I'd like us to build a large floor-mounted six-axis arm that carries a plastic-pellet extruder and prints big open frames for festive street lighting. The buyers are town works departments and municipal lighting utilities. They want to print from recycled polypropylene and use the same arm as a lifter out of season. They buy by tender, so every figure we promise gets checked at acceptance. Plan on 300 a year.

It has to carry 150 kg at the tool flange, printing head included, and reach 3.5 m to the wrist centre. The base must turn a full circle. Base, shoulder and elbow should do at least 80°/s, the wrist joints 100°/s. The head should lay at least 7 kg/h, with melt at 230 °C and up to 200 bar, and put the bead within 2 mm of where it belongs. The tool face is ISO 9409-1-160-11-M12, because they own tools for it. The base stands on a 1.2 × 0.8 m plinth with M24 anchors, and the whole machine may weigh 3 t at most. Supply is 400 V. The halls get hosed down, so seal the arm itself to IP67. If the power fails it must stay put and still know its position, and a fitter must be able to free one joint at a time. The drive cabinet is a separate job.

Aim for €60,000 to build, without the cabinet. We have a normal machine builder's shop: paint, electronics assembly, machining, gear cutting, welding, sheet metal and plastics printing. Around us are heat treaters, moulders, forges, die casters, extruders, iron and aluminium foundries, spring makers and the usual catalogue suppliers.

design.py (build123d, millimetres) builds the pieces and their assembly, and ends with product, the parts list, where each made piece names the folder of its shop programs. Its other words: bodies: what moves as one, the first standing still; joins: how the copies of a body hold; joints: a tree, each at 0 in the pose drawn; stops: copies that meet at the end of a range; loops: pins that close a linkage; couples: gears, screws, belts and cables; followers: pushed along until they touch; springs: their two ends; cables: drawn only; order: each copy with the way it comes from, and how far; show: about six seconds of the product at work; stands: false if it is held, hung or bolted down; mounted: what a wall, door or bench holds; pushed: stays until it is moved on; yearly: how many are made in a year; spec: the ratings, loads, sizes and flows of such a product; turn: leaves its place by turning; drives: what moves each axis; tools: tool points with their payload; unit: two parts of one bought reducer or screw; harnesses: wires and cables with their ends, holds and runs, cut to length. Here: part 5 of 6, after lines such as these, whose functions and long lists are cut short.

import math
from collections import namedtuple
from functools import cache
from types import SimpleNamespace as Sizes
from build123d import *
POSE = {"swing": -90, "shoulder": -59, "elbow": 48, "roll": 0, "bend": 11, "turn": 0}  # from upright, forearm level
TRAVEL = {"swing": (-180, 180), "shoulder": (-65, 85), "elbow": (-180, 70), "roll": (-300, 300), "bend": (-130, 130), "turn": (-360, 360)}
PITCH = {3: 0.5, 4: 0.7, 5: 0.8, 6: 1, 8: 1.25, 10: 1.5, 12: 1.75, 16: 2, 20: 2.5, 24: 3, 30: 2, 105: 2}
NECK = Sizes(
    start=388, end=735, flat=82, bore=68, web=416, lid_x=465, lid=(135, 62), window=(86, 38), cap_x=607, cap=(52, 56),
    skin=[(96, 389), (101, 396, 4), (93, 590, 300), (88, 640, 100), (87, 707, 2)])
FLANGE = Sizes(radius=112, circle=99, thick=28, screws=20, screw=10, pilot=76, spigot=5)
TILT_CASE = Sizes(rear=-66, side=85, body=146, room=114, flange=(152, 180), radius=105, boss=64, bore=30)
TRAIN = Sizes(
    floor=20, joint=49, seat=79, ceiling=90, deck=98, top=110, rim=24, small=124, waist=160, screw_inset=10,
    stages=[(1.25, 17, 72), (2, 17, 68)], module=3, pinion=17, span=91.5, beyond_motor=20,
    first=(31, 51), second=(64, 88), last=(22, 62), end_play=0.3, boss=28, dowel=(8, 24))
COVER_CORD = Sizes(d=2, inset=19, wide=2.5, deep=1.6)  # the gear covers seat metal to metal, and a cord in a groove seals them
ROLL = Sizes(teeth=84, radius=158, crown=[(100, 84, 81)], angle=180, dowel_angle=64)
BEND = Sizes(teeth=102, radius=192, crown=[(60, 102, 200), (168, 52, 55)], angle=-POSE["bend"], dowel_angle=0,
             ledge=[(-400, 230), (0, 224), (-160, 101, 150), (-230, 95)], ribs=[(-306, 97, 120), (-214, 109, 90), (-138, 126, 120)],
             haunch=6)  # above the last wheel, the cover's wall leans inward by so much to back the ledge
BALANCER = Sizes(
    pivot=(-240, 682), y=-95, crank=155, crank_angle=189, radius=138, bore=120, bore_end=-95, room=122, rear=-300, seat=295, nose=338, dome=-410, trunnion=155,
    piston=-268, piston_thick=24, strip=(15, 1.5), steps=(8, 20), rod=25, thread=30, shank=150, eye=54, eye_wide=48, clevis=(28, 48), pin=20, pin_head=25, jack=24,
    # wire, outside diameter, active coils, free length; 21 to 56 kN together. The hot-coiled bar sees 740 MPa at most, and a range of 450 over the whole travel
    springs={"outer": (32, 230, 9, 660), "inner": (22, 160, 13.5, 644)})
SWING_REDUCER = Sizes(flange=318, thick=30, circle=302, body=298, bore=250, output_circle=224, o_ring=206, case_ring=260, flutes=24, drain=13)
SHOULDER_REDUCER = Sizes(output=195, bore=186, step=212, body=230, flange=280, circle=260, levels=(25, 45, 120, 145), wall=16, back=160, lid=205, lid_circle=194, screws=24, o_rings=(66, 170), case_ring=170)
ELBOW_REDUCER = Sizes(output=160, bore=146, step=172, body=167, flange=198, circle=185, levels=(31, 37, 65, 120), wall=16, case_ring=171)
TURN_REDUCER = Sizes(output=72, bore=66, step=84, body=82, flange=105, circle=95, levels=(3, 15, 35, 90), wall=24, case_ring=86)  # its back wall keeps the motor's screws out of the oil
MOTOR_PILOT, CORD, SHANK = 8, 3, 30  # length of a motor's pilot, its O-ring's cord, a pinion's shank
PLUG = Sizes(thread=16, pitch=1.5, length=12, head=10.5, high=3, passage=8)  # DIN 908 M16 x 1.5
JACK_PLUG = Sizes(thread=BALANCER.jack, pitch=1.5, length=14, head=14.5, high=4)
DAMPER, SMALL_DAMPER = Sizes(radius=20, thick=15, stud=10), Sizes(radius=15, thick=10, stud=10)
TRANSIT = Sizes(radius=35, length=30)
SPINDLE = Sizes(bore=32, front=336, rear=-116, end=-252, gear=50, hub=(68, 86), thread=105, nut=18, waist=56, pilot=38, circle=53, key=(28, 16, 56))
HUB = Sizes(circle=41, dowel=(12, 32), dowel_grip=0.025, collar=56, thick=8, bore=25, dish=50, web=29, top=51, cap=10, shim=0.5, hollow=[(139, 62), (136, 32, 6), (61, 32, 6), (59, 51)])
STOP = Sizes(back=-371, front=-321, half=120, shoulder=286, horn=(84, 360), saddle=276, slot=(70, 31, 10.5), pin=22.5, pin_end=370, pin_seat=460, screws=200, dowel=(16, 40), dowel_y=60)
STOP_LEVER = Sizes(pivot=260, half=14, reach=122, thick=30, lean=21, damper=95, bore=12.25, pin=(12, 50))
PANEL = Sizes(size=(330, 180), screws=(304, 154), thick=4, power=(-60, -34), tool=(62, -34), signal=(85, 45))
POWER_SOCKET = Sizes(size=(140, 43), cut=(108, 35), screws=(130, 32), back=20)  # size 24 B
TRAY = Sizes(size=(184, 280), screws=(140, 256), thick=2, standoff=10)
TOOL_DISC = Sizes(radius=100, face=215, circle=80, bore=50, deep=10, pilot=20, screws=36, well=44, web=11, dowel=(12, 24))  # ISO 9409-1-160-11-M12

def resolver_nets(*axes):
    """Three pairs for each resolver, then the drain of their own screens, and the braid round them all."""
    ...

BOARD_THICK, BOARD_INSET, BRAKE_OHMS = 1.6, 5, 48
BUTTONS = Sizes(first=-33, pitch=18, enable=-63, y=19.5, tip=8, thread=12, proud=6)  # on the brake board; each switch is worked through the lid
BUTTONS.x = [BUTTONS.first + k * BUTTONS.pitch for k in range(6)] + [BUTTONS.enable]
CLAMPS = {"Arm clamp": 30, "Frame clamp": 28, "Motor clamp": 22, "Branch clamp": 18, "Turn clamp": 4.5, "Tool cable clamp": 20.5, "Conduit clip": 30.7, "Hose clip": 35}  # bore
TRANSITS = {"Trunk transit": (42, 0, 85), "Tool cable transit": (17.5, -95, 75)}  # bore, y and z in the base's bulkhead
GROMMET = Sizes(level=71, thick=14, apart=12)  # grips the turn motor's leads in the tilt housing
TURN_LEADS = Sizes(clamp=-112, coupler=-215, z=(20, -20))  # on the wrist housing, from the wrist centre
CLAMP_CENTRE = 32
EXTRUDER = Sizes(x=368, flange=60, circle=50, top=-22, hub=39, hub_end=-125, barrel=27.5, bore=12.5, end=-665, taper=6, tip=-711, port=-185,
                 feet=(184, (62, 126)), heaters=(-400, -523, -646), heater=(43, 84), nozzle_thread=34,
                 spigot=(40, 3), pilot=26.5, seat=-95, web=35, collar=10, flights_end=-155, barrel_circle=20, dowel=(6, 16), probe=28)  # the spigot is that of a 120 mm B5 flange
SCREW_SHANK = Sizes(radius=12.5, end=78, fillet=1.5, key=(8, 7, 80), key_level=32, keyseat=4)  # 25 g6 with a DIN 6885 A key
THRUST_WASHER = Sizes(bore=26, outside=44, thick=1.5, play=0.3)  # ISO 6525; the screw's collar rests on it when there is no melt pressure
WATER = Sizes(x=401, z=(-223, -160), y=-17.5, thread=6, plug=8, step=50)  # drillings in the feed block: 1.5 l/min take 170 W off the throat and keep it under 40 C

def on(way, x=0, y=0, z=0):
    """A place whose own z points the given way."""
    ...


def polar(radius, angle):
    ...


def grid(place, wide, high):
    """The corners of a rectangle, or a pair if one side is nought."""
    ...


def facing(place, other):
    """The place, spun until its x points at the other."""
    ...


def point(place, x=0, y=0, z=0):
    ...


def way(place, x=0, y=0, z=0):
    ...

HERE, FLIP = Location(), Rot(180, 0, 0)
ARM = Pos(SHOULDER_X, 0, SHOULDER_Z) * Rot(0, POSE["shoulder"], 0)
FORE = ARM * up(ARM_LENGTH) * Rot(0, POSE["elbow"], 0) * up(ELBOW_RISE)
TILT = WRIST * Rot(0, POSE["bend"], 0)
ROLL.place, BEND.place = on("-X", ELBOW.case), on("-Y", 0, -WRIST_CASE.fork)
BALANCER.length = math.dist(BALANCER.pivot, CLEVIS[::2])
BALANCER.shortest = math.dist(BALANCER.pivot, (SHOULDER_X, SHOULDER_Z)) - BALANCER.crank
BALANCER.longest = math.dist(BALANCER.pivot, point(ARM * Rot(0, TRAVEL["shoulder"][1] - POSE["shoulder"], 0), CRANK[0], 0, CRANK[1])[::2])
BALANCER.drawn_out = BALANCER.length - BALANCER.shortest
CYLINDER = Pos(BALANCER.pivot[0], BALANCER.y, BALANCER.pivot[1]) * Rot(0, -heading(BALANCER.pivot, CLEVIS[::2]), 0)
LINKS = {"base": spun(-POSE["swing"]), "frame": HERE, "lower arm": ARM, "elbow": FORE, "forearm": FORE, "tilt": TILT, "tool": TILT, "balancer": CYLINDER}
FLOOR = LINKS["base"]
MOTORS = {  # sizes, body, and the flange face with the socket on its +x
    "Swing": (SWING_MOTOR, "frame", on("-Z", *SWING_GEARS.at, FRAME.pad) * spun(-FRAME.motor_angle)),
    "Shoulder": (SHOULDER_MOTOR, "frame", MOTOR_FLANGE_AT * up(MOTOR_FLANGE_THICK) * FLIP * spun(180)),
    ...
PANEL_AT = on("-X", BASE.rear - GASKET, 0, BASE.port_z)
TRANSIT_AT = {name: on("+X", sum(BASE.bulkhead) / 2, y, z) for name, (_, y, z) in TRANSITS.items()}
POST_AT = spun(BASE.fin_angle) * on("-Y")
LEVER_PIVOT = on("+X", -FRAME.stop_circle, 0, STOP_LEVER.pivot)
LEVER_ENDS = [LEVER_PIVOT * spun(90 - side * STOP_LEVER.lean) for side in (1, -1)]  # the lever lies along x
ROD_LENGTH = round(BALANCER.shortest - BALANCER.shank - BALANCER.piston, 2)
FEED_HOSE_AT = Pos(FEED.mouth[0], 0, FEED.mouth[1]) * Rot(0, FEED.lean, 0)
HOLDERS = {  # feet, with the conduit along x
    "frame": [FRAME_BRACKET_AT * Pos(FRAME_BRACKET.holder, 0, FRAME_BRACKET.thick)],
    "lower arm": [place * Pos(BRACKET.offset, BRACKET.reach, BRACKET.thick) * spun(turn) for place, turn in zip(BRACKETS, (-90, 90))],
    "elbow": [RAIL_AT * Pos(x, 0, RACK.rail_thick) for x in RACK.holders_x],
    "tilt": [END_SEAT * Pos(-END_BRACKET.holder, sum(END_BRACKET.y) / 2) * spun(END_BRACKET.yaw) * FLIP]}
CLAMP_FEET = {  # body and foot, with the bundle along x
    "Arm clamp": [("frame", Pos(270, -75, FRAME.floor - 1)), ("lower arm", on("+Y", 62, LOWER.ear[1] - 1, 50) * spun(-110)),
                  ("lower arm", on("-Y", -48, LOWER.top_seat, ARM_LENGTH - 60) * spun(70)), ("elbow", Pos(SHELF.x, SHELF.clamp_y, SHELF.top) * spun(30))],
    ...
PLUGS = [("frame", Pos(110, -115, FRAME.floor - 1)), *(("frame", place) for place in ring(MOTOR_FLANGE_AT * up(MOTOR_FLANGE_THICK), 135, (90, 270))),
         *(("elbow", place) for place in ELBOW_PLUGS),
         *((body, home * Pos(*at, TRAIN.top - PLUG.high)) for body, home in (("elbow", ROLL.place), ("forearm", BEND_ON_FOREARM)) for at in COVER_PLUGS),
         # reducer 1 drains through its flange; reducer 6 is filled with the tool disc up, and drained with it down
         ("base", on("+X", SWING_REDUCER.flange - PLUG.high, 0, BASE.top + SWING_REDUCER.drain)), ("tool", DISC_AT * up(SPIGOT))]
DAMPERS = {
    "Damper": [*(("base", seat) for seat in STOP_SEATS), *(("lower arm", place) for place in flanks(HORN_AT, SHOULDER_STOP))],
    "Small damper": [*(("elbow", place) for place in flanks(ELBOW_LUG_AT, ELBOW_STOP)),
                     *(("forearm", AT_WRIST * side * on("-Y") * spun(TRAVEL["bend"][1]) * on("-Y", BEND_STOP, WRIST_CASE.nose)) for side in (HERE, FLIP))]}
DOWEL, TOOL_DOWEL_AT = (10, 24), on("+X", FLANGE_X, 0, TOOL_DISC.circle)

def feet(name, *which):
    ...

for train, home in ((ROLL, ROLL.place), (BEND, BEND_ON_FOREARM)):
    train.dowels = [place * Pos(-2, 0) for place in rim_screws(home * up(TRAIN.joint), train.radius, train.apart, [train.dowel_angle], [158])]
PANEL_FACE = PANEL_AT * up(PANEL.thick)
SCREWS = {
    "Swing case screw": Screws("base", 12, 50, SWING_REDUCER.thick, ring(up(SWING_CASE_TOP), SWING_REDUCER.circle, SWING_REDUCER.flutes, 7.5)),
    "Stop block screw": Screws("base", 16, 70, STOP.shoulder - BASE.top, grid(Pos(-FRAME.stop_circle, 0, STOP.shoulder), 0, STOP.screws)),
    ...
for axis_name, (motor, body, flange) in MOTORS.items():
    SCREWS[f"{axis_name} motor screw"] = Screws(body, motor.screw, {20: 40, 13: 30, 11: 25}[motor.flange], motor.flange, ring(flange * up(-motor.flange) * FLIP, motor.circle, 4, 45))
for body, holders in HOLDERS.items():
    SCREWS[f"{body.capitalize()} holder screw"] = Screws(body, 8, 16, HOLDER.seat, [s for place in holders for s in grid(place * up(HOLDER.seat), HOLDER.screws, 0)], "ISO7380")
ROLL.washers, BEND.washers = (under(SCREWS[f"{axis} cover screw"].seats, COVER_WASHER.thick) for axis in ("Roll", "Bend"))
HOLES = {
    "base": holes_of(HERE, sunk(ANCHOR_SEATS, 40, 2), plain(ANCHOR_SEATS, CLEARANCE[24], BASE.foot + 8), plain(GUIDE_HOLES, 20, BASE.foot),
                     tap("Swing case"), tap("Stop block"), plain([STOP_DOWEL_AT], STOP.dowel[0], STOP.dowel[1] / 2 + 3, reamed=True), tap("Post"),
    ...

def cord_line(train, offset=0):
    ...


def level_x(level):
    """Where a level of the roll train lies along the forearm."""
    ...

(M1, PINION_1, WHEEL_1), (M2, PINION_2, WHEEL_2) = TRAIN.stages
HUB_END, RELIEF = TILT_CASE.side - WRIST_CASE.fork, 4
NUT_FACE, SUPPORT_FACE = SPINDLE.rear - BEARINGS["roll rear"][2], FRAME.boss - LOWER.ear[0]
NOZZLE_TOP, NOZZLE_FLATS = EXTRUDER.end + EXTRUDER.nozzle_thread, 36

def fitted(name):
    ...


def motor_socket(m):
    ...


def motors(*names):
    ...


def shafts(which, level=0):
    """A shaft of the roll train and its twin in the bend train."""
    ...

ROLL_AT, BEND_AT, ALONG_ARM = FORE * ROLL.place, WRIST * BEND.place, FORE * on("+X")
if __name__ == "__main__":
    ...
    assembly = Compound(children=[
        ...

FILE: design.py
        *fitted("Tilt holder screw"),  # Tilt holder screw
    ])


# ================================================================ the product
def each(name, *numbers):
    """Copies by number; all of a screw's if none is given."""
    return [f"{name}-{n}" for n in numbers or range(1, len(SCREWS[name].seats) + 1)]


def ones(*names):
    return [f"{name}-1" for name in names]


def screws_on(body):
    return [copy for name, s in SCREWS.items() if s.body == body for copy in each(name)]


STUDDED = {**CLAMP_FEET, **DAMPERS, "Oil plug": PLUGS}  # what is screwed in by its own thread


def clamps_on(body):
    return [f"{name}-{k}" for name, spots in STUDDED.items() for k, (owner, _) in enumerate(spots, 1) if owner == body]


def thread(size, a, b, male=True, pitch=0):
    return {"male": male, "d": size, "pitch": pitch or PITCH[size], "from": [0, 0, a], "to": [0, 0, b]}


TURNED_THREADS = {
    "spindle": [thread(SPINDLE.thread, level_x(TRAIN.floor), NUT_FACE + 1 - RELIEF)],
    "piston_rod": [thread(BALANCER.thread, -BALANCER.piston_thick, BALANCER.steps[1] - RELIEF), thread(BALANCER.thread, ROD_LENGTH + 38, ROD_LENGTH + RELIEF)],
    "piston": [thread(BALANCER.thread, BALANCER.steps[1], -BALANCER.piston_thick, male=False)],
    "nozzle": [thread(30, NOZZLE_TOP, EXTRUDER.end + RELIEF)]}


def threads(name, over=0):
    found = [{"male": False, "d": h.thread, "pitch": h.pitch, "from": point(h.place), "to": point(h.place, z=-h.thread_depth)} for h in HOLES.get(name, []) if h.thread > over]
    found += TURNED_THREADS.get(name, [])
    return {"threads": found} if found else {}


def made(folder, material, finish):
    return {"folder": folder, "material": material, "finish": finish, **threads(folder, over=24)}


def bought(what, grams, finish="steel", material="steel", holes=None, **more):
    return {"bought": what, "grams": grams, "finish": finish, "material": material, **threads(holes), **more}


WHITE, BLACK, SLATE, ORANGE = "#d9d7d2 paint", "#1c1c1e paint", "#34373b paint", "#d8431c paint"
PAINTED_SCREWS = {f"{name} screw": paint for paint, names in (
    (WHITE, ("Shaft plug", "Elbow output", "Roll cover", "Extension", "Wrist", "Bend cover")), (BLACK, ("Neck lid",))) for name in names}
IRON, CAST_ALUMINIUM, GEAR_STEEL, SHAFT_STEEL, MILD, BRONZE = "ductile iron", "aluminium A356", "case-hardening steel 16MnCr5", "alloy steel 42CrMo4", "mild steel S235", "phosphor bronze"
SERVOS = {  # name, kilograms, rated and peak N m, amps at the rated torque; at the axes' top speeds each induces under 365 V
    "Swing": ("AC servo motor 400 V 5.2 kW 25 Nm at 2000 rpm, 3900 rpm at most, with 24 V brake and resolver", 21, 25, 62, 16),
    "Shoulder": ("AC servo motor 400 V 10 kW 48 Nm at 2000 rpm, 3500 rpm at most, with 24 V brake and resolver", 36, 48, 120, 27),
    "Main": ("AC servo motor 400 V 7.5 kW 36 Nm at 2000 rpm, 3600 rpm at most, with 24 V brake and resolver", 26, 36, 90, 21),
    "Wrist": ("AC servo motor 400 V 3 kW 15 Nm at 2000 rpm, 2600 rpm at most, with 24 V brake and resolver", 12, 15, 38, 6.3),
    "Turn": ("AC servo motor 400 V 1.5 kW 5.6 Nm at 2500 rpm, 4200 rpm at most, with 24 V brake and resolver", 6, 5.6, 14, 3.8)}
RATIOS = {"swing": 42.8, "shoulder": 225, "elbow": 235, "turn": 121}
REDUCER_TORQUES = {"swing": (8800, 22000), "shoulder": (9000, 22500), "elbow": (7000, 17500), "turn": (1000, 2500)}  # N m: mean over its life, and at each start and stop
SWING_UNIT, SHOULDER_UNIT, ELBOW_UNIT, TURN_UNIT = (f"cycloidal reducer {mean} Nm, {peak} Nm at peak, ratio {RATIOS[axis]}" for axis, (mean, peak) in REDUCER_TORQUES.items())
EXTRUDER_DRIVE, LOADER, THRUST = "helical gear motor 400 V 2.2 kW 120 rpm with keyed hollow shaft 25 H7", "venturi pellet receiver 1.5 l with sight glass", "cylindrical roller thrust bearing 81206"
SLIDING_BUSH = "self-lubricating bush 50x60x40, graphite-plugged bronze"


def servo(size):
    name, kilograms = SERVOS[size][:2]
    return {f"{size} motor {part}": bought(name, round(kilograms * share), finish) for part, share, finish in
            (("stator", 620, WHITE), ("rotor", 260, "steel"), ("brake", 105, "blackened steel"), ("resolver", 15, "copper"))}


def rolling(piece, name, grams):
    return {f"{piece} {side}": bought(name, grams / 2) for side in ("inner", "outer")}


def rubber(what, grams, **more):
    return bought(what, grams, "black rubber", "rubber NBR", **more)


def face_seal(radius):
    """The O-ring for a face groove of that mean radius."""
    return rubber(f"O-ring {2 * radius - CORD}x{CORD} NBR", round(0.055 * radius))


PIECES = {
    "Base": made("base", IRON, WHITE), "Frame": made("frame", IRON, WHITE), "Lower arm": made("lower_arm", IRON, WHITE),
    "Elbow housing": made("elbow_housing", IRON, WHITE), "Forearm neck": made("neck", IRON, WHITE), "Forearm extension": made("extension", IRON, WHITE),
    "Wrist housing": made("wrist_housing", IRON, WHITE), "Tilt housing": made("tilt_housing", IRON, WHITE),
    "Roll cover": made("roll_cover", CAST_ALUMINIUM, WHITE), "Wrist cover": made("bend_cover", CAST_ALUMINIUM, WHITE), "Cable cover": made("cable_cover", CAST_ALUMINIUM, WHITE),
    "Balancer housing": made("balancer_housing", IRON, WHITE), "Balancer cap": made("balancer_cap", IRON, WHITE),
    "Guide ring": bought(SLIDING_BUSH, 270, "bronze", BRONZE), "Pivot bush": bought(SLIDING_BUSH, 270, "bronze", BRONZE), "Pivot shaft": made("pivot_shaft", SHAFT_STEEL, "chrome"),
    "Piston": made("piston", "steel C45", "steel"), "Piston rod": made("piston_rod", SHAFT_STEEL, "chrome"), "Rod eye": made("rod_eye", "steel C45", WHITE),
    "Piston guide band": bought("bronze-filled PTFE guide strip {} x {}, cut from the roll".format(*BALANCER.strip), 52, "#6b5a3c plastic", "PTFE", flexible=True),
    "Outer spring": made("outer_spring", "spring steel", "blackened steel"), "Inner spring": made("inner_spring", "spring steel", "blackened steel"),
    "Eye spacer": made("eye_spacer", "steel C45", "steel"), "Clevis pin": made("clevis_pin", SHAFT_STEEL, "steel"),
    "Support shaft": made("support_shaft", SHAFT_STEEL, WHITE), "Motor flange": made("motor_flange", IRON, WHITE),
    "Stop block": made("stop_block", "structural steel S355", WHITE), "Stop lever": made("stop_lever", "structural steel S355", WHITE),
    "Stop pin": made("stop_pin", SHAFT_STEEL, "zinc steel"), "Zero post": made("post", MILD, "#8d8d8b paint"),
    "Guard tube": made("guard_tube", "acetal (POM)", "black plastic"), "Cable dish": made("cable_dish", "acetal (POM)", "black plastic"),
    "Connector plate": made("panel", MILD, "zinc steel"), "Board lid": made("lid", MILD, WHITE), "Board tray": made("tray", "galvanised steel DX51D", "zinc steel"),
    "Button guard": made("button_guard", MILD, BLACK),
    "Measurement board": made("measurement_board", "FR4", "green plastic"), "Brake board": made("brake_board", "FR4", "green plastic"),
    **{name: made(folder, "rubber NBR", "#8c8a86 rubber") for name, folder in (
        ("Connector plate gasket", "panel_gasket"), ("Board lid gasket", "lid_gasket"), ("Cable cover gasket", "cable_gasket"), ("Tilt cover gasket", "tilt_gasket"))},
    **{name: made(folder, GEAR_STEEL, "steel") for name, folder in (
        ("Swing pinion", "swing_pinion"), ("Motor pinion", "motor_pinion"), ("First wheel", "first_wheel"), ("First pinion shaft", "first_shaft"),
        ("Second wheel", "second_wheel"), ("Second pinion shaft", "second_shaft"), ("Roll wheel", "roll_wheel"), ("Bend wheel", "bend_wheel"))},
    "Roll spindle": made("spindle", SHAFT_STEEL, "steel"), "Stub axle": made("stub_axle", SHAFT_STEEL, "steel"), "Tool disc": made("tool_disc", SHAFT_STEEL, "blackened steel"),
    "Preload shim": made("shim", "stainless steel 304", "stainless steel"), "Centring boss": made("centring_boss", "steel C45", "blackened steel"),
    "Chain end bracket": made("end_bracket", MILD, BLACK), "Tilt cover": made("tilt_cover", MILD, WHITE), "Neck lid": made("neck_lid", MILD, BLACK), "Neck cap": made("neck_cap", MILD, BLACK),
    "Frame bracket": made("frame_bracket", MILD, BLACK), "Arm bracket": made("arm_bracket", MILD, BLACK), "Cable shelf": made("shelf", MILD, "zinc steel"),
    "Rack post": made("rack_post", "free-cutting steel 11SMnPb30", "blackened steel"), "Rack plate": made("rack_plate", MILD, BLACK),
    "Rack tube": made("rack_tube", "stainless steel 304", "stainless steel"), "Rail": made("rail", MILD, BLACK), "Clamp ring": made("collar", MILD, BLACK),
    "Tool plate": made("tool_plate", MILD, SLATE), "Clamp disc": made("tool_washer", "steel C45", "#77777a paint"),
    "Thrust hub": made("thrust_hub", "steel C45", "zinc steel"), "Barrel": made("barrel", SHAFT_STEEL, "chrome"), "Nozzle": made("nozzle", "brass C360", "brass"),
    "Feed block": made("feed_block", "aluminium 6061-T6", "aluminium"), "Feed column": made("column", "aluminium 6061-T6", "aluminium"),
    "Feed chute": made("chute", "ASA", "#c0352b plastic"), "Near bar": made("near_bar", MILD, SLATE), "Far bar": made("far_bar", MILD, SLATE),
    "Deck": made("deck", MILD, SLATE), "Receiver plate": made("receiver_plate", MILD, SLATE),
    "Box bar": made("box_bar", "aluminium 6061-T6", "aluminium"), "Cable tray": made("duct", "stainless steel 304", "stainless steel"),
    **servo("Swing"), **servo("Shoulder"), **servo("Main"), **servo("Wrist"), **servo("Turn"),
    "Swing reducer case": bought(SWING_UNIT, 108000, WHITE, holes="swing_case"), "Swing reducer output": bought(SWING_UNIT, 150000, holes="swing_output"), "Swing centre gear": bought(SWING_UNIT, 11000),
    "Shoulder reducer case": bought(SHOULDER_UNIT, 66000, WHITE, holes="shoulder_case"), "Shoulder reducer output": bought(SHOULDER_UNIT, 92000, WHITE),
    "Shoulder input gear": bought(SHOULDER_UNIT, 450), "Shoulder seal": rubber(SHOULDER_UNIT, 80),
    "Elbow reducer case": bought(ELBOW_UNIT, 24000, WHITE), "Elbow reducer output": bought(ELBOW_UNIT, 54000, WHITE, holes="elbow_output"), "Elbow input gear": bought(ELBOW_UNIT, 1050),
    "Turn reducer case": bought(TURN_UNIT, 8000, WHITE, holes="turn_case"), "Turn reducer output": bought(TURN_UNIT, 7000, holes="turn_output"), "Turn input gear": bought(TURN_UNIT, 90),
    **rolling("First bearing", "cylindrical roller bearing NJ 202", 50), **rolling("Second bearing", "cylindrical roller bearing NJ 204", 110),
    **rolling("Bend bearing", "taper roller bearing 32920", 1150),
    **rolling("Front roll bearing", "taper roller bearing 32926", 2400), **rolling("Rear roll bearing", "taper roller bearing 32922", 1250),
    **rolling("Support bearing", "sealed spherical roller bearing BS2-2212-2RS", 1300), **rolling("Eye bearing", "sealed spherical roller bearing BS2-2208-2RS", 570),
    "Front roll seal": rubber("shaft seal 150x180x13", 150), "Rear roll seal": rubber("shaft seal 90x110x12", 60), "Bend seal": rubber("shaft seal 100x120x10", 58),
    "Rod wiper": rubber("rod wiper seal 50x60x7", 12), "Inner hub O-ring": face_seal(SHOULDER_REDUCER.o_rings[0]), "Outer hub O-ring": face_seal(SHOULDER_REDUCER.o_rings[1]),
    "Main motor O-ring": rubber("O-ring 105x3 NBR", 3), "Wrist motor O-ring": rubber("O-ring 55x3 NBR", 2), "Swing O-ring": face_seal(SWING_REDUCER.case_ring),
    "Shoulder O-ring": face_seal(SHOULDER_REDUCER.case_ring), "Elbow O-ring": face_seal(ELBOW_REDUCER.case_ring), "Turn O-ring": face_seal(TURN_REDUCER.case_ring),
    **{f"{name} cover seal": rubber(f"O-ring cord {COVER_CORD.d} mm NBR, vulcanised endless, {cord_line(train).length:.0f} round", 5) for name, train in (("Roll", ROLL), ("Wrist", BEND))},
    "Frame O-ring": face_seal(SWING_REDUCER.o_ring), "Guard O-ring": rubber("O-ring 110x3 NBR", 3), "Wheel cap": rubber("sealing cap VK 100x10", 75),
    "Core cap": rubber("sealing cap VK 40x7", 10), "Damper": rubber("rubber buffer 40x15 with M8 stud", 40, threads=[thread(8, 0, -DAMPER.stud)]),
    "Small damper": rubber("rubber buffer 30x10 with M8 stud", 22, threads=[thread(8, 0, -SMALL_DAMPER.stud)]),
    "Jack plug": bought("screw plug DIN 908 M24x1.5", 65, "zinc steel", threads=[thread(JACK_PLUG.thread, 0, -JACK_PLUG.length, pitch=JACK_PLUG.pitch)]),
    "Oil plug": bought("screw plug DIN 908 M16x1.5 with seal", 25, WHITE, threads=[thread(PLUG.thread, 0, -PLUG.length, pitch=PLUG.pitch)]),
    "Lock nut": bought("self-locking shaft nut KM 21", 850, threads=[thread(SPINDLE.thread, 0, SPINDLE.nut, male=False)]),
    "Spindle key": bought("parallel key DIN 6885 28x16x56", 175), "Wheel key": bought("parallel key DIN 6885 6x6x16", 4), "Screw key": bought("parallel key DIN 6885 {}x{}x{}".format(*SCREW_SHANK.key), 34),
    **{name: {"bought": f"ISO2338 {d}x{length}"} for name, (d, length) in (
        ("Dowel", DOWEL), ("Tool dowel", TOOL_DISC.dowel), ("Cover dowel", TRAIN.dowel), ("Stop dowel", STOP.dowel), ("Lever pin", STOP_LEVER.pin), ("Barrel dowel", EXTRUDER.dowel))},
    "Wheel dowel": bought("hardened dowel pin ISO 8734 {}x{}".format(*HUB.dowel), 28), "Cover washer": {"bought": "ISO7089 M8", "finish": WHITE},
    "Standoff": {"bought": f"STANDOFF M3x{TRAY.standoff}"}, "Clinch nut": {"bought": "CLINCH M4"}, "Shelf nut": {"bought": "ISO4035 M8"},
    "Dish sleeve": bought("knurled compression limiter 14x8.4x20", 15, "zinc steel"),
    "Brake button": bought("sprung push button IP67 with a settable plunger, 4 mm travel", 12, "black plastic", "PA6", threads=[thread(BUTTONS.thread, 0, -20, pitch=0.75)]),
    "Power socket": bought("heavy-duty modular bulkhead socket 24 B with gasket, 690 V, 12 poles 40 A, 16 poles 16 A and earth", 340, "aluminium", "aluminium"),
    "Tool socket": bought("heavy-duty modular bulkhead socket 10 B with gasket, 500 V, 20 poles 16 A, six of them type J thermocouple contacts, "
                          "and a first-make, last-break earth with three terminals on its frame", 210, "aluminium", "aluminium"),
    "Water coupling": bought("push-in bulkhead union 6 mm M14x1", 28, "nickel", "brass", threads=[thread(14, 0, -20, pitch=1)]),
    "Water fitting": bought("push-in fitting 6 mm M6 with seal", 6, "nickel", "brass", threads=[thread(WATER.thread, 0, -4)]), "Water plug": {"bought": "ISO4026 M8x8"},
    **{name: rubber(f"round cable transit {2 * TRANSIT.radius} x {bore} mm IP67, its insert pierced for each cable", 160) for name, (bore, _, _) in TRANSITS.items()},
    "Signal socket": bought("M23 flange socket 12 poles", 60, "nickel", "brass"),
    "Battery": bought("lithium battery pack 7.2 V 17 Ah, primary, with protection", 210, "blue plastic", "plastic"),
    **{name: bought(f"rubber-lined pipe clip {bore} mm with M8 stud", 55, "zinc steel", threads=[thread(8, 0, -8)]) for name, bore in CLAMPS.items()},
    "Bend grommet": rubber(f"split cable grommet {2 * TILT_CASE.bore} x {GROMMET.thick} mm with two holes", 50),
    "Forearm clamp": rubber(f"split round cable transit 138 x {CLAMPS['Branch clamp']} mm with an M8 insert", 420, holes="forearm_clamp"),
    "Conduit holder": bought("hinged ball-joint conduit clamp 80 mm", 380, "black plastic", "PA6-GF30", "holder"), "Tube clamp": bought("tube clamp half DIN 3015 40 mm", 150, "black plastic", "aluminium"),
    "Tube plug": rubber("tube end plug 40 mm", 20),
    "Gear motor": bought(EXTRUDER_DRIVE, 31000, ORANGE, holes="gear_motor"), "Gear motor shaft": bought(EXTRUDER_DRIVE, 2300), "Terminal box": bought(EXTRUDER_DRIVE, 500, "#a9a79d paint", "aluminium"),
    "Extruder screw": bought("nitrided extruder screw 25 mm 18 D, 31CrMoV9", 2130), "Thrust bearing shaft ring": bought(THRUST, 80), "Thrust bearing housing ring": bought(THRUST, 45),
    "Thrust washer": bought("PTFE-lined steel thrust washer ISO 6525 {bore}x{outside}x{thick}".format(**vars(THRUST_WASHER)), 11),
    "Heater band": bought("clamp-on ceramic heater band 55x84 230 V 700 W with thermal fuse", 800, "stainless steel", "stainless steel"),
    "Feed hose": bought("corrugated suction hose 44 mm", 110, "#b9a58f plastic", "TPU"),
    "Receiver": bought(LOADER, 2200, "stainless steel", "stainless steel", "receiver"), "Sight glass": bought(LOADER, 160, "clear", "glass"), "Receiver lid": bought(LOADER, 150, "#1b2a78 plastic", "ABS"),
    "Thermocouple": bought("screw-in thermocouple type J M6", 18, "stainless steel", "stainless steel", threads=[thread(6, 0, -6)]),
    "Knocker": bought("solenoid knocker 24 V 12 W", 180, "aluminium", "aluminium", threads=[thread(8, 0, -8)]),
    "Level sensor": bought("capacitive level sensor M12 24 V", 45, "nickel", "brass", threads=[thread(12, 0, -12, pitch=1)]),
    "Junction box": bought("terminal enclosure 285x285x110 IP66 with terminals and glands", 4200, "#b4b5b3 paint", holes="junction_box"),
    **{name: {"bought": f"{s.standard} M{s.size}x{s.length}", "finish": PAINTED_SCREWS.get(name, "zinc steel")} for name, s in SCREWS.items()}}


def stator(size, n=1):
    return [f"{size} motor {part}-{n}" for part in ("stator", "brake", "resolver")]


def cover_pins(n):
    return each("Cover dowel", n, n + 2)


def cluster(stage, n):
    return [f"{stage} pinion shaft-{n}", f"{stage} wheel-{n}", f"Wheel key-{n + 2 * (stage == 'Second')}", *each(f"{stage} bearing inner", 2 * n - 1, 2 * n)]


WASHERS = each("Cover washer", *range(1, len(ROLL.washers + BEND.washers) + 1))
ROLL_WASHERS, BEND_WASHERS = WASHERS[:len(ROLL.washers)], WASHERS[len(ROLL.washers):]
BODIES = {
    "base": ["Base-1"], "stop lever": ["Stop lever-1"],
    "frame": [*ones("Frame", "Swing reducer output", "Guard tube", "Stop pin", "Shoulder reducer case", "Shoulder seal", "Shoulder O-ring", "Motor flange", "Support shaft",
                    "Support bearing inner", "Frame bracket", "Conduit holder", "Frame O-ring"), *each("Guard O-ring", 1, 2),
              *stator("Swing"), *stator("Shoulder"), *each("Main motor O-ring", 1, 2), *each("Pivot bush", 1, 2)],
    "lower arm": [*ones("Lower arm", "Shoulder reducer output", "Support bearing outer", "Cable dish", "Clevis pin", "Eye bearing inner", "Eye spacer", "Elbow reducer output",
                        "Inner hub O-ring", "Outer hub O-ring"),
                  *each("Dish sleeve", 1, 2, 3), *each("Arm bracket", 1, 2), *each("Conduit holder", 2, 3)],
    "elbow": [*ones("Elbow housing", "Elbow reducer case", "Elbow O-ring", "Front roll bearing outer", "Rear roll bearing outer", "Front roll seal", "Rear roll seal", "Roll cover",
                    "Roll cover seal", "Wrist motor O-ring", "Cable shelf", "Shelf nut", "Rack plate", "Rack tube", "Rail"), *each("Tube plug", 1, 2), *stator("Main"), *stator("Wrist"), "Main motor O-ring-3",
              *ROLL_WASHERS, *cover_pins(1), *each("First bearing outer", 1, 2), *each("Second bearing outer", 1, 2), *each("Rack post", *range(1, 7)), *each("Tube clamp", *range(1, 7)), *each("Conduit holder", 4, 5, 6)],
    "forearm": [*ones("Roll spindle", "Front roll bearing inner", "Rear roll bearing inner", "Roll wheel", "Spindle key", "Lock nut", "Forearm neck", "Neck lid", "Neck cap", "Forearm clamp",
                      "Forearm extension", "Wrist housing", "Core cap", "Wrist cover", "Wrist cover seal", "Cable cover", "Cable cover gasket"),
                *each("Dowel", 1, 2, 3), *stator("Wrist", 2), *BEND_WASHERS,
                "Wrist motor O-ring-2", *cover_pins(2), *each("First bearing outer", 3, 4), *each("Second bearing outer", 3, 4), *each("Bend bearing outer", 1, 2), *each("Bend seal", 1, 2)],
    "tilt": [*ones("Tilt housing", "Bend grommet", "Bend wheel", "Wheel cap", "Stub axle", "Preload shim", "Tilt cover", "Tilt cover gasket", "Turn reducer case", "Turn O-ring"), *stator("Turn"), "Wrist motor O-ring-3",
             "Chain end bracket-1", "Conduit holder-7", *each("Bend bearing inner", 1, 2), *each("Wheel dowel", 1, 2, 3)],
    "tool": [*ones("Tool disc", "Turn reducer output", "Clamp ring", "Centring boss", "Tool plate", "Clamp disc", "Gear motor", "Terminal box", "Thrust bearing housing ring", "Thrust hub", "Barrel", "Nozzle",
                   "Thrust washer", "Feed block", "Feed chute", "Feed hose", "Near bar", "Far bar", "Deck", "Feed column", "Water plug", "Barrel dowel", "Knocker", "Level sensor", "Receiver plate", "Receiver", "Sight glass",
                   "Receiver lid", "Junction box", "Cable tray", "Tool dowel"), "Dowel-4", *each("Heater band", 1, 2, 3), *each("Thermocouple", 1, 2, 3), *each("Water fitting", 1, 2), *each("Box bar", 1, 2)],
    "balancer": [*ones("Balancer housing", "Balancer cap", "Guide ring", "Rod wiper", "Jack plug", "Outer spring", "Inner spring"), *each("Pivot shaft", 1, 2)],
    "piston": ones("Piston rod", "Piston", "Piston guide band", "Rod eye", "Eye bearing outer"),
    "centre gear": ones("Swing centre gear"), "swing rotor": ones("Swing motor rotor", "Swing pinion"), "shoulder rotor": ones("Shoulder motor rotor", "Shoulder input gear"),
    "elbow rotor": ones("Main motor rotor", "Elbow input gear"), "turn rotor": ones("Turn motor rotor", "Turn input gear"),
    "roll second": cluster("Second", 1), "roll first": cluster("First", 1), "roll rotor": ["Wrist motor rotor-1", "Motor pinion-1"],
    "bend second": cluster("Second", 2), "bend first": cluster("First", 2), "bend rotor": ["Wrist motor rotor-2", "Motor pinion-2"],
    "screw": ones("Extruder screw", "Gear motor shaft", "Screw key", "Thrust bearing shaft ring")}
for body in LINKS:
    BODIES[body] += screws_on(body) + clamps_on(body)

TRAY_INSERTS = each("Standoff", *range(1, 9)) + each("Clinch nut", 1, 2)
# Pinions and wheels are shrunk on, so that no force goes through a motor's bearings.
PRESSED = [
    ("Roll wheel-1", "Roll spindle-1"), ("Centring boss-1", "Tool plate-1"), ("Wheel cap-1", "Bend wheel-1"), ("Stop dowel-1", "Base-1"), ("Lever pin-1", "Stop block-1"), ("Forearm clamp-1", "Forearm neck-1"),
    *zip(cover_pins(1) + cover_pins(2), 2 * ones("Elbow housing") + 2 * ones("Wrist housing")), *((copy, "Cable dish-1") for copy in each("Dish sleeve", 1, 2, 3)),
    *(BODIES[f"{axis} rotor"] for axis in POSE), ("Support shaft-1", "Frame-1"), ("Support bearing outer-1", "Lower arm-1"),
    ("Pivot bush-1", "Frame-1"), ("Pivot bush-2", "Frame-1"), ("Guide ring-1", "Balancer housing-1"), ("Rod wiper-1", "Balancer housing-1"), ("Eye bearing outer-1", "Rod eye-1"),
    *((copy, "Base-1") for copy in ones(*TRANSITS)), ("Bend grommet-1", "Tilt housing-1"),
    ("Barrel dowel-1", "Barrel-1"), *((copy, "Bend wheel-1") for copy in each("Wheel dowel", 1, 2, 3)),
    *((f"{end} roll bearing outer-1", "Elbow housing-1") for end in ("Front", "Rear")), ("Front roll bearing inner-1", "Roll spindle-1"),
    ("Front roll seal-1", "Elbow housing-1"), ("Rear roll seal-1", "Roll cover-1"), ("Core cap-1", "Wrist housing-1"), ("Tube plug-1", "Rack tube-1"), ("Tube plug-2", "Rack tube-1"),
    *((f"Bend {part}-{n}", "Wrist housing-1") for part in ("seal", "bearing outer") for n in (1, 2)),
    *((f"{stage} wheel-{n}", f"{stage} pinion shaft-{n}") for stage in ("First", "Second") for n in (1, 2)),
    *((f"{stage} bearing inner-{n}", f"{stage} pinion shaft-{(n + 1) // 2}") for stage in ("First", "Second") for n in range(1, 5)),
    *zip(each("Dowel", 1, 2, 3, 4), ones("Roll spindle", "Forearm neck", "Forearm extension", "Turn reducer output")), ("Tool dowel-1", "Tool disc-1"),
    *((copy, "Board tray-1") for copy in TRAY_INSERTS)]
CLAMPED = [("Clamp ring-1", "Tool disc-1"), *((copy, "Barrel-1") for copy in each("Heater band", 1, 2, 3)), *((copy, "Rack tube-1") for copy in each("Tube clamp", *range(1, 7)))]
WELDED = [("Near bar-1", "Deck-1"), ("Far bar-1", "Deck-1")]  # MIG fillets


def hinge(name, parent, child, place, **more):
    joint = {"name": name, "type": "hinge", "on": parent, "moves": child, "at": point(place), "axis": way(place, z=1), **more}
    return {**joint, "range": [end - POSE[name] for end in TRAVEL[name]]} if name in TRAVEL else joint


def spur_train(axis, n, train):
    wheels = [f"{axis.capitalize()} wheel-1", f"Second wheel-{n}", f"First wheel-{n}"]
    pinions = [f"Second pinion shaft-{n}", f"First pinion shaft-{n}", f"Motor pinion-{n}"]
    joints = [axis, f"{axis} second", f"{axis} first", f"{axis} rotor"]
    return [{"follows": joints[k + 1], "drive": joints[k], "ratio": -ratio, "between": [pinions[k], wheels[k]]} for k, ratio in enumerate(stage_ratios(train))]


def stage_ratios(train):
    return [train.teeth / TRAIN.pinion, WHEEL_2 / PINION_2, WHEEL_1 / PINION_1]


def drive(joint, size, n, ratio, efficiency, speed):
    """A drive gives what its motor does through the gearing, or what its reducer bears if that is less."""
    rated, peak = (round(min(motor * ratio * efficiency, reducer)) for motor, reducer in zip(SERVOS[size][2:4], REDUCER_TORQUES.get(joint, 2 * [math.inf])))
    return {"joint": joint, "by": [f"{size} motor stator-{n}", f"{size} motor rotor-{n}"], "rated": rated, "peak": peak, "speed": speed, "brake": True}


# ---------------------------------------------------------------- order of assembly
def put(copies, place=None, travel=0):
    """A step: the copies come in along the z of the place."""
    step = {"put": [copies] if isinstance(copies, str) else copies}
    return {**step, "from": way(place, z=1), "travel": travel} if place is not None else step


def led(copies, link, *moves):
    return {**put(copies), "path": [way(link, *move) for move in moves]}


def tighten(name, *numbers, beside=None, room=2):
    """Screws come in along their axes; where something stands behind them, they come from beside first."""
    s = SCREWS[name]
    seat = LINKS[s.body] * s.seats[numbers[0] - 1 if numbers else 0]
    if beside:
        return {"put": each(name, *numbers), "path": [way(seat, z=s.length + room), way(LINKS[s.body], *beside)]}
    return put(each(name, *numbers), seat, s.length + room)


def tighten_flange(name):
    half = FLANGE.screws // 2
    return [tighten(name, *range(first, first + half), beside=(0, 0, side * 200)) for first, side in ((1, 1), (1 + half, -1))]

def bench(name, steps, place, travel):
    return [{"group": name, "steps": steps}, put(f"@{name}", place, travel)]


def both(name, n=1):
    return [f"{name} bearing inner-{n}", f"{name} bearing outer-{n}"]


def screw_in(name, *numbers):
    spots = STUDDED[name]
    return [put(f"{name}-{n}", LINKS[spots[n - 1][0]] * spots[n - 1][1], 14) for n in numbers]


def fit_motor(axis, size, n, pinion, o_ring_copy, travel):
    flange = motors(axis)[0]
    steps = [put([*stator(size, n), f"{size} motor rotor-{n}"]), put(o_ring_copy, flange, 30), put(pinion, flange, SHANK + 5)]
    return [*bench(f"{axis.lower()} motor", steps, flange * FLIP, travel), tighten(f"{axis} motor screw")]


def build_cluster(stage, n):
    """A pinion shaft takes its wheel and both bearings under the bench press."""
    place, first = shafts(stage.lower())[n - 1], stage == "First"
    shaft, wheel, wheel_key = cluster(stage, n)[:3]
    steps = [put(shaft), put(wheel_key, place * on("+X"), 20), put(wheel, place * (FLIP if first else HERE), 50), put(both(stage, 2 * n - 1), place * FLIP, 20)]
    return {"group": f"{stage.lower()} shaft {n}", "steps": [*steps, put(both(stage, 2 * n), place, 20)]}


def fit_train(n, last_wheel):
    """Each wheel lies between a wheel and a bearing of the next shaft, so the train is meshed from the side, in a nest on the bench, and lowered as one."""
    first, second = shafts("first")[n - 1], shafts("second")[n - 1]
    meshed = [put(last_wheel), put(f"@second shaft {n}", facing(second, (ROLL_AT, BEND_AT)[n - 1]) * on("-X"), 90), put(f"@first shaft {n}", facing(first, second) * on("-X"), 90)]
    return [build_cluster("First", n), build_cluster("Second", n), *bench(f"train {n}", meshed, first, 100)]


NEAR, FAR = on("-Y"), on("+Y")
AHEAD, ROD_WAY = TILT * on("+X"), CYLINDER * on("+X")
STOP_STEPS = [put("Stop block-1"), *screw_in("Damper", 1, 2), put("Stop lever-1", FLOOR * LEVER_ENDS[0] * on("+X"), 120), put("Lever pin-1", FLOOR * LEVER_PIVOT * FLIP, 55)]
BASE_STEPS = [
    put("Base-1"), led(ones(*TRANSITS), FLOOR, (200, 0, 0), (0, 0, 260)), tighten("Earth screw"), led("Tool cable clamp-2", FLOOR, (0, 0, 14), (60, 70, 0), (0, 0, 230)),
    put("Zero post-1", FLOOR * POST_AT, 20), tighten("Post screw"), put("Swing O-ring-1", HERE, 20),
    put(ones("Swing reducer case", "Swing reducer output", "Swing centre gear"), HERE, 200), tighten("Swing case screw"), *screw_in("Oil plug", 10),
    put("Stop dowel-1", HERE, 30), *bench("stop", STOP_STEPS, HERE, 130), tighten("Stop block screw"),
    *bench("boards", [put("Board tray-1"), put(TRAY_INSERTS, FLIP, 15), put(ones("Measurement board", "Brake board"), HERE, 20), tighten("Board screw"),
                      put("Battery-1", HERE, 20), tighten("Battery screw")], HERE, 300), tighten("Tray screw"),
    put("Connector plate gasket-1", FLOOR * PANEL_AT, 20), put("Connector plate-1", FLOOR * PANEL_AT, 20), tighten("Panel screw"),
    put(ones("Power socket", "Tool socket", "Signal socket"), FLOOR * PANEL_AT, 30), tighten("Power socket screw"), tighten("Signal socket screw")]
# A press holds the cap down on the greased springs while its screws go in. The free springs keep the rod 35 mm short of its bush, so a sleeve on its
# front thread, as thick as the rod, 80 long and tapered at its tip, leads it in. A jacking screw in the cap's thread then pushes the piston until the eye
# meets the clevis; once the pin is in, the jack plug takes its place. The balancer is unloaded for service in the same way.
BALANCER_STEPS = [
    put("Balancer housing-1"), put("Guide ring-1", ROD_WAY, 60), put("Rod wiper-1", ROD_WAY, 20), put(ones("Outer spring", "Inner spring"), ROD_WAY * FLIP, 620),
    *bench("piston", [put("Piston rod-1"), put("Piston-1", ROD_WAY * FLIP, 40), {**put("Piston guide band-1"), "in_place": "wound"}], ROD_WAY * FLIP, 820),
    put("Balancer cap-1", ROD_WAY * FLIP, 20), tighten("Balancer cap screw"),
    put("Rod eye-1", ROD_WAY, 45), put(both("Eye"), NEAR, 45), put("Eye spacer-1", FAR, 20)]
FRAME_STEPS = [
    put("Frame O-ring-1", HERE, 20), *bench("frame", [put("Frame-1"), put("Stop pin-1", FLIP, 40), tighten("Stop pin screw"), put("Pivot bush-1", NEAR, 70), put("Pivot bush-2", FAR, 60)], HERE, 100),
    tighten("Swing output screw"), *bench("guard tube", [put("Guard tube-1"), put("Guard O-ring-2", FLIP, 220), put("Guard O-ring-1", FLIP, 60)], HERE, 240),
    tighten("Guard screw"), *screw_in("Oil plug", 1), *screw_in("Arm clamp", 1), *screw_in("Frame clamp", 1),
    *fit_motor("Swing", "Swing", 1, "Swing pinion-1", "Main motor O-ring-1", 320)]
LOWER_ARM_STEPS = [
    put("Lower arm-1"), put(both("Support"), NEAR, 45), *screw_in("Damper", 3, 4),
    {"group": "dish", "steps": [put("Cable dish-1"), put(each("Dish sleeve", 1, 2, 3), NEAR, 25)]}, led("@dish", ARM, (0, -12, 0), (0, 0, -360)), tighten("Dish screw"), *screw_in("Arm clamp", 2)]
# The arm hangs on the crane and its support shaft while the reducer goes in from the motor's side, where all of its screws are driven.
# The clevis pin and its screw are reached through the hole in the frame's cheek, with the arm upright.
ARM_STEPS = [
    {"group": "lower arm", "steps": LOWER_ARM_STEPS}, led("@lower arm", HERE, (0, 2, 0), (0, 0, 700)), put("Support shaft-1", NEAR, 160), tighten("Shaft plug screw"),
    *bench("shoulder reducer", [put(ones("Shoulder reducer case", "Shoulder reducer output", "Shoulder seal")), put(ones("Inner hub O-ring", "Outer hub O-ring"), NEAR, 20)], FAR, 300),
    tighten("Shoulder case screw"), tighten("Shoulder output screw"),
    *bench("balancer", BALANCER_STEPS, ROD_WAY * FLIP, 1000), put("Pivot shaft-1", NEAR, 90), tighten("Pivot screw", 1), put("Pivot shaft-2", FAR, 80), tighten("Pivot screw", 2),
    put("Shoulder O-ring-1", FAR, 20), put("Motor flange-1", FAR, 30), tighten("Motor flange screw"), *screw_in("Oil plug", 2, 3),
    *fit_motor("Shoulder", "Shoulder", 1, "Shoulder input gear-1", "Main motor O-ring-2", 90),
    put("Clevis pin-1", NEAR, 97), tighten("Clevis screw", beside=(0, 0, -330), room=50), put("Jack plug-1", ROD_WAY * FLIP, 20), *screw_in("Tool cable clamp", 1)]
ELBOW_STEPS = [
    put("Elbow housing-1"), *screw_in("Small damper", 1, 2),
    *bench("spindle", [put("Roll spindle-1"), put(both("Front roll"), ROLL_AT, 620), put("Dowel-1", ALONG_ARM, 20)], ALONG_ARM, 640), put("Front roll seal-1", ALONG_ARM, 40),
    put(both("Rear roll"), ROLL_AT, 150), put("Lock nut-1", ROLL_AT, 120),  # the nut alone sets the bearings' preload
    led("Spindle key-1", FORE, (0, 12, 0), (-90, 0, 0)), *fit_motor("Roll", "Wrist", 1, "Motor pinion-1", "Wrist motor O-ring-1", 70), *fit_train(1, "Roll wheel-1"),
    put(cover_pins(1), ROLL_AT, 15), *bench("roll cover", [put("Roll cover-1"), put(ones("Rear roll seal", "Roll cover seal"), ALONG_ARM, 70)], ROLL_AT, 70),
    put(ROLL_WASHERS, ROLL_AT, 35), tighten("Roll cover screw"),
    put("Elbow O-ring-1", NEAR, 30), put(ones("Elbow reducer case", "Elbow reducer output"), NEAR, 90), tighten("Elbow case screw"), *screw_in("Oil plug", 4, 5, 6, 7),
    *fit_motor("Elbow", "Main", 1, "Elbow input gear-1", "Main motor O-ring-3", 320),
    put("Forearm neck-1", ALONG_ARM, 30), tighten("Neck screw"), put("Forearm clamp-1", ALONG_ARM, 150), put("Neck cap-1", NEAR, 20), tighten("Neck cap screw"),
    *screw_in("Motor clamp", 1), *screw_in("Branch clamp", 1)]
TILT_STEPS = [
    put("Tilt housing-1"), put("Turn O-ring-1", AHEAD, 20),
    *bench("turn drive", [put(ones("Turn reducer case", "Turn reducer output")), *fit_motor("Turn", "Turn", 1, "Turn input gear-1", "Wrist motor O-ring-3", 60)], AHEAD, 260),
    tighten("Turn case screw"), put("Bend grommet-1", FAR, 30)]
WRIST_STEPS = [  # the near bend bearing runs in the train's oil; the far one is packed with grease
    put("Wrist housing-1"), put("Core cap-1", ALONG_ARM, 20), *screw_in("Small damper", 3, 4),
    put("Bend seal-1", NEAR, 80), put("Bend seal-2", FAR, 80), put(both("Bend", 1), NEAR, 70), put(both("Bend", 2), FAR, 70),
    *bench("tilt", TILT_STEPS, AHEAD, 300), *fit_motor("Bend", "Wrist", 2, "Motor pinion-2", "Wrist motor O-ring-2", 340),
    {"group": "bend wheel", "steps": [put("Bend wheel-1"), put(each("Wheel dowel", 1, 2, 3), FAR, 25)]}, *fit_train(2, "@bend wheel"), tighten("Bend wheel screw"), put("Wheel cap-1", NEAR, 30),
    put("Preload shim-1", FAR, 90), put("Stub axle-1", FAR, 90), tighten("Stub axle screw"),
    put(cover_pins(2), NEAR, 15), *bench("wrist cover", [put("Wrist cover-1"), put("Wrist cover seal-1", FAR, 10)], NEAR, 60),
    put(BEND_WASHERS, NEAR, 35), tighten("Bend cover screw"), *screw_in("Oil plug", 8, 9), *screw_in("Turn clamp", 1, 2),
    *screw_in("Oil plug", 11), put("Dowel-4", AHEAD, 20), put("Tool disc-1", AHEAD, 20), tighten("Tool disc screw"), put("Tool dowel-1", AHEAD, 20)]
UPPER_STEPS = [
    *bench("elbow", ELBOW_STEPS, FAR, 300), tighten("Elbow output screw"), *screw_in("Arm clamp", 3),
    put("Dowel-2", ALONG_ARM, 20), put("Forearm extension-1", ALONG_ARM, 30), *tighten_flange("Extension screw"), put("Dowel-3", ALONG_ARM, 20),
    *bench("wrist", WRIST_STEPS, ALONG_ARM, 30), *tighten_flange("Wrist screw"),
    *bench("shelf", [put("Cable shelf-1"), *screw_in("Arm clamp", 4), put("Shelf nut-1", FORE * FLIP, 10)], NEAR, 90), tighten("Shelf screw"), put(each("Rack post", 1, 2, 3, 4), FORE, 20),
    *bench("rack plate", [put("Rack plate-1"), *screw_in("Motor clamp", 2)], FORE, 70), tighten("Rack screw")]
COVER_STEPS = [
    *(led(copy, TILT, (-10, 0, 0), (0, 0, 280)) for copy in ones("Tilt cover gasket", "Tilt cover")), tighten("Tilt cover screw", beside=(0, 0, 280)),
    put("Cable cover gasket-1", FAR, 40), put("Cable cover-1", FAR, 40), tighten("Cable cover screw"), put("Neck lid-1", NEAR, 20), tighten("Neck lid screw")]
LID_STEPS = [put(each("Water coupling", 1, 2), FLOOR * NEAR, 30), put("Board lid gasket-1", HERE, 20), put("Board lid-1", HERE, 20), tighten("Lid screw"),
             put(each("Brake button", *range(1, 8)), HERE, 100), put("Button guard-1", HERE, 20), tighten("Button guard screw")]
RACK_STEPS = [
    put(each("Tube clamp", 1, 2), FORE, 20), *bench("rack tube", [put("Rack tube-1"), put("Tube plug-1", NEAR, 20), put("Tube plug-2", ROLL_AT, 20)], FORE, 30),
    put(each("Tube clamp", 3, 4, 5), FORE, 30), tighten("Tube clamp screw"),
    put(each("Rack post", 5, 6), FORE, 20), put("Rail-1", FORE, 20), put("Tube clamp-6", FORE * FLIP, 30), tighten("Rail screw"),
    put(each("Conduit holder", 4, 5, 6), FORE, 20), tighten("Elbow holder screw"),
    put(["Frame bracket-1", *each("Arm bracket", 1, 2)], NEAR, 60), tighten("Frame bracket screw"), tighten("Arm bracket screw"),
    put(each("Conduit holder", 1, 2, 3), NEAR, 60), tighten("Frame holder screw"), tighten("Lower arm holder screw"), *screw_in("Hose clip", *range(1, 7)),
    *bench("chain end", [put("Chain end bracket-1"), put("Conduit holder-7", TILT * HOLDERS["tilt"][0], 20), tighten("Tilt holder screw")], AHEAD, 30), tighten("End bracket screw")]
EXTRUDER_STEPS = [
    put(ones("Gear motor", "Gear motor shaft", "Terminal box")),
    *bench("screw", [put("Extruder screw-1"), put(ones("Thrust bearing shaft ring", "Thrust bearing housing ring"), HERE, 125), put("Screw key-1", AHEAD, 20)], FLIP, 115),
    *bench("barrel", [put("Barrel-1"), put("Barrel dowel-1", HERE, 15), put("Thrust hub-1", HERE, 45), put(each("Barrel screw"), HERE, 100), put("Thrust washer-1", HERE, 40)], FLIP, 640), tighten("Hub screw"),
    *(put(f"Heater band-{n}", FLIP, 370) for n in (1, 2, 3)), put(each("Thermocouple", 1, 2, 3), AHEAD, 30), put("Nozzle-1", FLIP, 40),
    *bench("feed block", [put("Feed block-1"), put("Water plug-1", HERE, 10), put(each("Water fitting", 1, 2), FAR, 10)], AHEAD, 30), tighten("Feed block screw"),
    put("Feed chute-1", AHEAD, 30), tighten("Chute screw")]
TOOL_STEPS = [
    put("Clamp ring-1", AHEAD, 50), tighten("Collar screw"), *bench("tool plate", [put("Tool plate-1"), put("Centring boss-1", AHEAD * FLIP, 25)], AHEAD, 30),
    put("Clamp disc-1", AHEAD, 20), tighten("Tool screw"),
    *bench("extruder", EXTRUDER_STEPS, AHEAD, 40), tighten("Gear motor screw"),
    *bench("carrier", [put("Deck-1"), put(ones("Near bar", "Far bar"), FLIP, 20)], AHEAD, 300), tighten("Near bar screw"), tighten("Far bar screw"),
    put("Feed hose-1", TILT * FEED_HOSE_AT, 260), put("Feed column-1", TILT * FEED_HOSE_AT, 40), tighten("Column screw"),
    put("Receiver plate-1", HERE, 20), tighten("Receiver plate screw"),
    put(ones("Receiver", "Sight glass", "Receiver lid"), HERE, 20), tighten("Receiver screw", 1, 2, 4, beside=(250, 0, 0)), tighten("Receiver screw", 3, beside=(0, -350, 0)),
    put("Knocker-1", NEAR, 15), put("Level sensor-1", AHEAD, 20),
    *bench("junction box", [put("Junction box-1"), put(each("Box bar", 1, 2), NEAR, 20), tighten("Box screw")], FAR, 20), tighten("Box bar screw"),
    put("Cable tray-1", FAR, 20), tighten("Duct screw"), *screw_in("Conduit clip", 1)]

# ---------------------------------------------------------------- wiring
# The cabinet is left out. Its stop button drops the drives' contactors and the brake release.
#   400 V from six drives, 16, 27, 21, 6.3, 6.3 and 3.8 A, 2.5 times that for seconds: power socket, screened cables to each motor's power plug
#   24 V, 3 A, for the brakes: power socket, brake board (a diode and a suppressor for each; for service, its button with the enabling one), a pair to each brake
#   In a power failure, the battery's plug takes the cabinet's place in the power socket and feeds +24VB and 0VB alone, never RELEASE
#   24 V, 0.2 A, and RS-485: signal socket, measurement board (backed by the 7.2 V battery), three screened pairs to each resolver
#   400 V, 5 A, from the extruder's inverter, 230 V, 3 x 3 A, from its heat controllers, 24 V, 0.6 A, for level sensor and knocker: hose package, junction box
# The extruder's inverter limits the screw's torque to the drive's peak and trips on a stall; the heat controllers enable it only while all three zones are hot.
# The thermocouples run in type J wire, terminals and contacts all the way to the tool socket. The other screened cables' braids are clamped in their plugs'
# metal shells and to the sockets' frames; those of the resolver cables end on the measurement board. Each socket's frame is bonded to an earth screw of its own.
def spots(link, *corners):
    return [point(link, *corner) for corner in corners]


def covered(cover, *via, **more):
    return {"via": list(via), "cover": cover, **more}


def held(name, n=1):
    body, foot = CLAMP_FEET[name][n - 1]
    return {"by": f"{name}-{n}", "at": point(LINKS[body] * foot, z=CLAMP_CENTRE), "along": way(LINKS[body] * foot, 1)}


def socket(copy, by, mouth, **more):
    return {"on": copy, "by": by, "at": point(mouth), "out": way(mouth, z=1), "row": way(mouth, 1), **more}


def cores(nets, first, second, colours, amps):
    loads = {"PE": 0, "N": amps * sum(net.startswith("HEAT") for net in nets)}
    return [[net, str(a), str(b), colour, loads.get(net, amps)] for net, a, b, colour in zip(nets, first, second, colours)]


PHASES, PAIRS = ("brown", "black", "grey", "green-yellow"), ("white", "brown", "green", "yellow", "grey", "pink")
STATORS = [*ones("Swing motor stator", "Shoulder motor stator", "Main motor stator"), *each("Wrist motor stator", 1, 2), "Turn motor stator-1"]
MOTOR_LEADS = [*((size, "M40 6", "M23 12") for size in (4, 10, 6)), *3 * [(0.75, "M17 6", "M12 8")]]  # mm2, the power plug, for 600 V or more, and the resolver plug
COIL = [(125, 1, -15), (75, 1, 0), (25, 1, 0), (-25, 0.85, 5), (-70, 0.5, 35)]  # angle, share of the radius, rise


def motor_ends(n, axis):
    """Each motor has a power plug and a resolver plug, both with metal shells."""
    motor = MOTORS[axis][0]
    mouths = grid(motors(axis)[0] * motor_socket(motor), motor.plugs[0] / 2, 0)
    return {f"{end}{n}": socket(STATORS[n - 1], plug, mouth, keyed="marked sleeve", fitted_in_place=n > 4) for end, plug, mouth in zip("mr", MOTOR_LEADS[n - 1][1:], mouths)}


def turn_coupler(end, sense, other):
    """One half of an inline pair, just under the cable cover."""
    k = "mr".index(end[0])
    mouth = FORE * feet("Turn clamp", k)[0] * Pos(TURN_LEADS.coupler - TURN_LEADS.clamp, 0, CLAMP_CENTRE)
    return {"by": MOTOR_LEADS[5][1 + k], "at": point(mouth), "out": way(mouth, sense), "body": "forearm", "mates": f"{other}.{end}", "keyed": "marked sleeve", "fitted_in_place": True}


def coil(radius, level):
    """Most of a turn round the swing axis in the base's drum: the arm's trunk twists 120 degrees a metre, where it bears 285."""
    return [point(FLOOR, *polar(radius * share, angle), level + rise) for angle, share, rise in COIL]


def earth_lug(n):
    return {"on": f"Earth screw-{n}", "by": "ring M6", "at": point(FLOOR * SCREWS["Earth screw"].seats[n - 1], z=-1), "out": way(FLOOR, -1, 0, 0.3), "row": [0, 0, 1]}


def in_transit(name):
    return {"by": f"{name}-1", "at": point(FLOOR * TRANSIT_AT[name]), "along": way(FLOOR, 1)}


def to_motor(hold, n, lengths, *via):
    power, resolver = ([hold, length, *via, f"{end}{n}"] for end, length in zip("mr", lengths))
    return [covered("orange sleeve", *power) if n <= 3 else power, resolver]


def motor_cables(n):
    amps, pin = SERVOS[STATORS[n - 1].split()[0]][4], 8 * ((n - 1) % 3) + 1
    size, source = MOTOR_LEADS[n - 1][0], "power" if n <= 3 else "wrist power"
    feed = cores([f"U{n}", f"V{n}", f"W{n}", "PE"], range(4 * ((n - 1) % 3) + 1, 13), range(1, 5), PHASES, amps)
    lays = [[core] for core in feed] if n <= 3 else [feed]  # as single cores, the thick feeds bear twice the twist and half the radius
    return [*({"kind": f"{len(lay)}x{size} orange screened robot cable", "from": source, "to": f"m{n}", "cores": lay} for lay in lays),
            {"kind": "2x0.5 robot cable", "from": "brakes", "to": f"m{n}", "cores": cores([f"BRAKE{n}", "0VB"], (n, n + 6), (5, 6), PAIRS, 24 / BRAKE_OHMS)},
            {"kind": "8x0.14 screened robot cable: three screened pairs, their drain and the braid's", "d": 6.5, "from": "resolvers 1-3" if n <= 3 else "resolvers 4-6", "to": f"r{n}",
             "cores": cores(resolver_nets(n), range(pin, pin + 8), range(1, 9), (*PAIRS, "black", "blue"), 0.02)}]


# Crimped ends are threaded through the transits in the base and the neck, and go into their housings behind them.
ROBOT_HARNESS = {
    "name": "Robot", "after": "Rack screw-1",
    "ends": {
        **{end: socket("Power socket-1", f"heavy-duty {poles}", FLOOR * PANEL_FACE * Pos(*PANEL.power, -POWER_SOCKET.back) * Pos(side * 37, 0) * FLIP, amps=amps, fitted_in_place=True)
           for end, poles, amps, side in (("power", 13, 40, 1), ("wrist power", 16, 16, -1))},
        "earth": earth_lug(1), "brake supply": {"board": "Brake board-1", "ref": "J1"}, "brakes": {"board": "Brake board-1", "ref": "J2", "fitted_in_place": True},
        **{end: {"board": "Measurement board-1", "ref": ref, "keyed": "marked sleeve", "fitted_in_place": True} for end, ref in (("resolvers 1-3", "J3"), ("resolvers 4-6", "J4"))},
        **{end: plug for n, axis in zip(range(1, 6), MOTORS) for end, plug in motor_ends(n, axis).items()},
        "m6": turn_coupler("m6", -1, "Turn motor"), "r6": turn_coupler("r6", -1, "Turn resolver")},
    "holds": {"trunk": in_transit("Trunk transit"), "frame": held("Frame clamp"), "shoulder": held("Arm clamp", 1), "arm foot": held("Arm clamp", 2), "arm head": held("Arm clamp", 3),
              "shelf": held("Arm clamp", 4), "rack": held("Motor clamp", 2), "chin": held("Motor clamp", 1), "roll": held("Branch clamp"),
              "neck": {"by": "Forearm clamp-1", "at": point(FORE, NECK.cap_x), "along": way(FORE, 1)}},
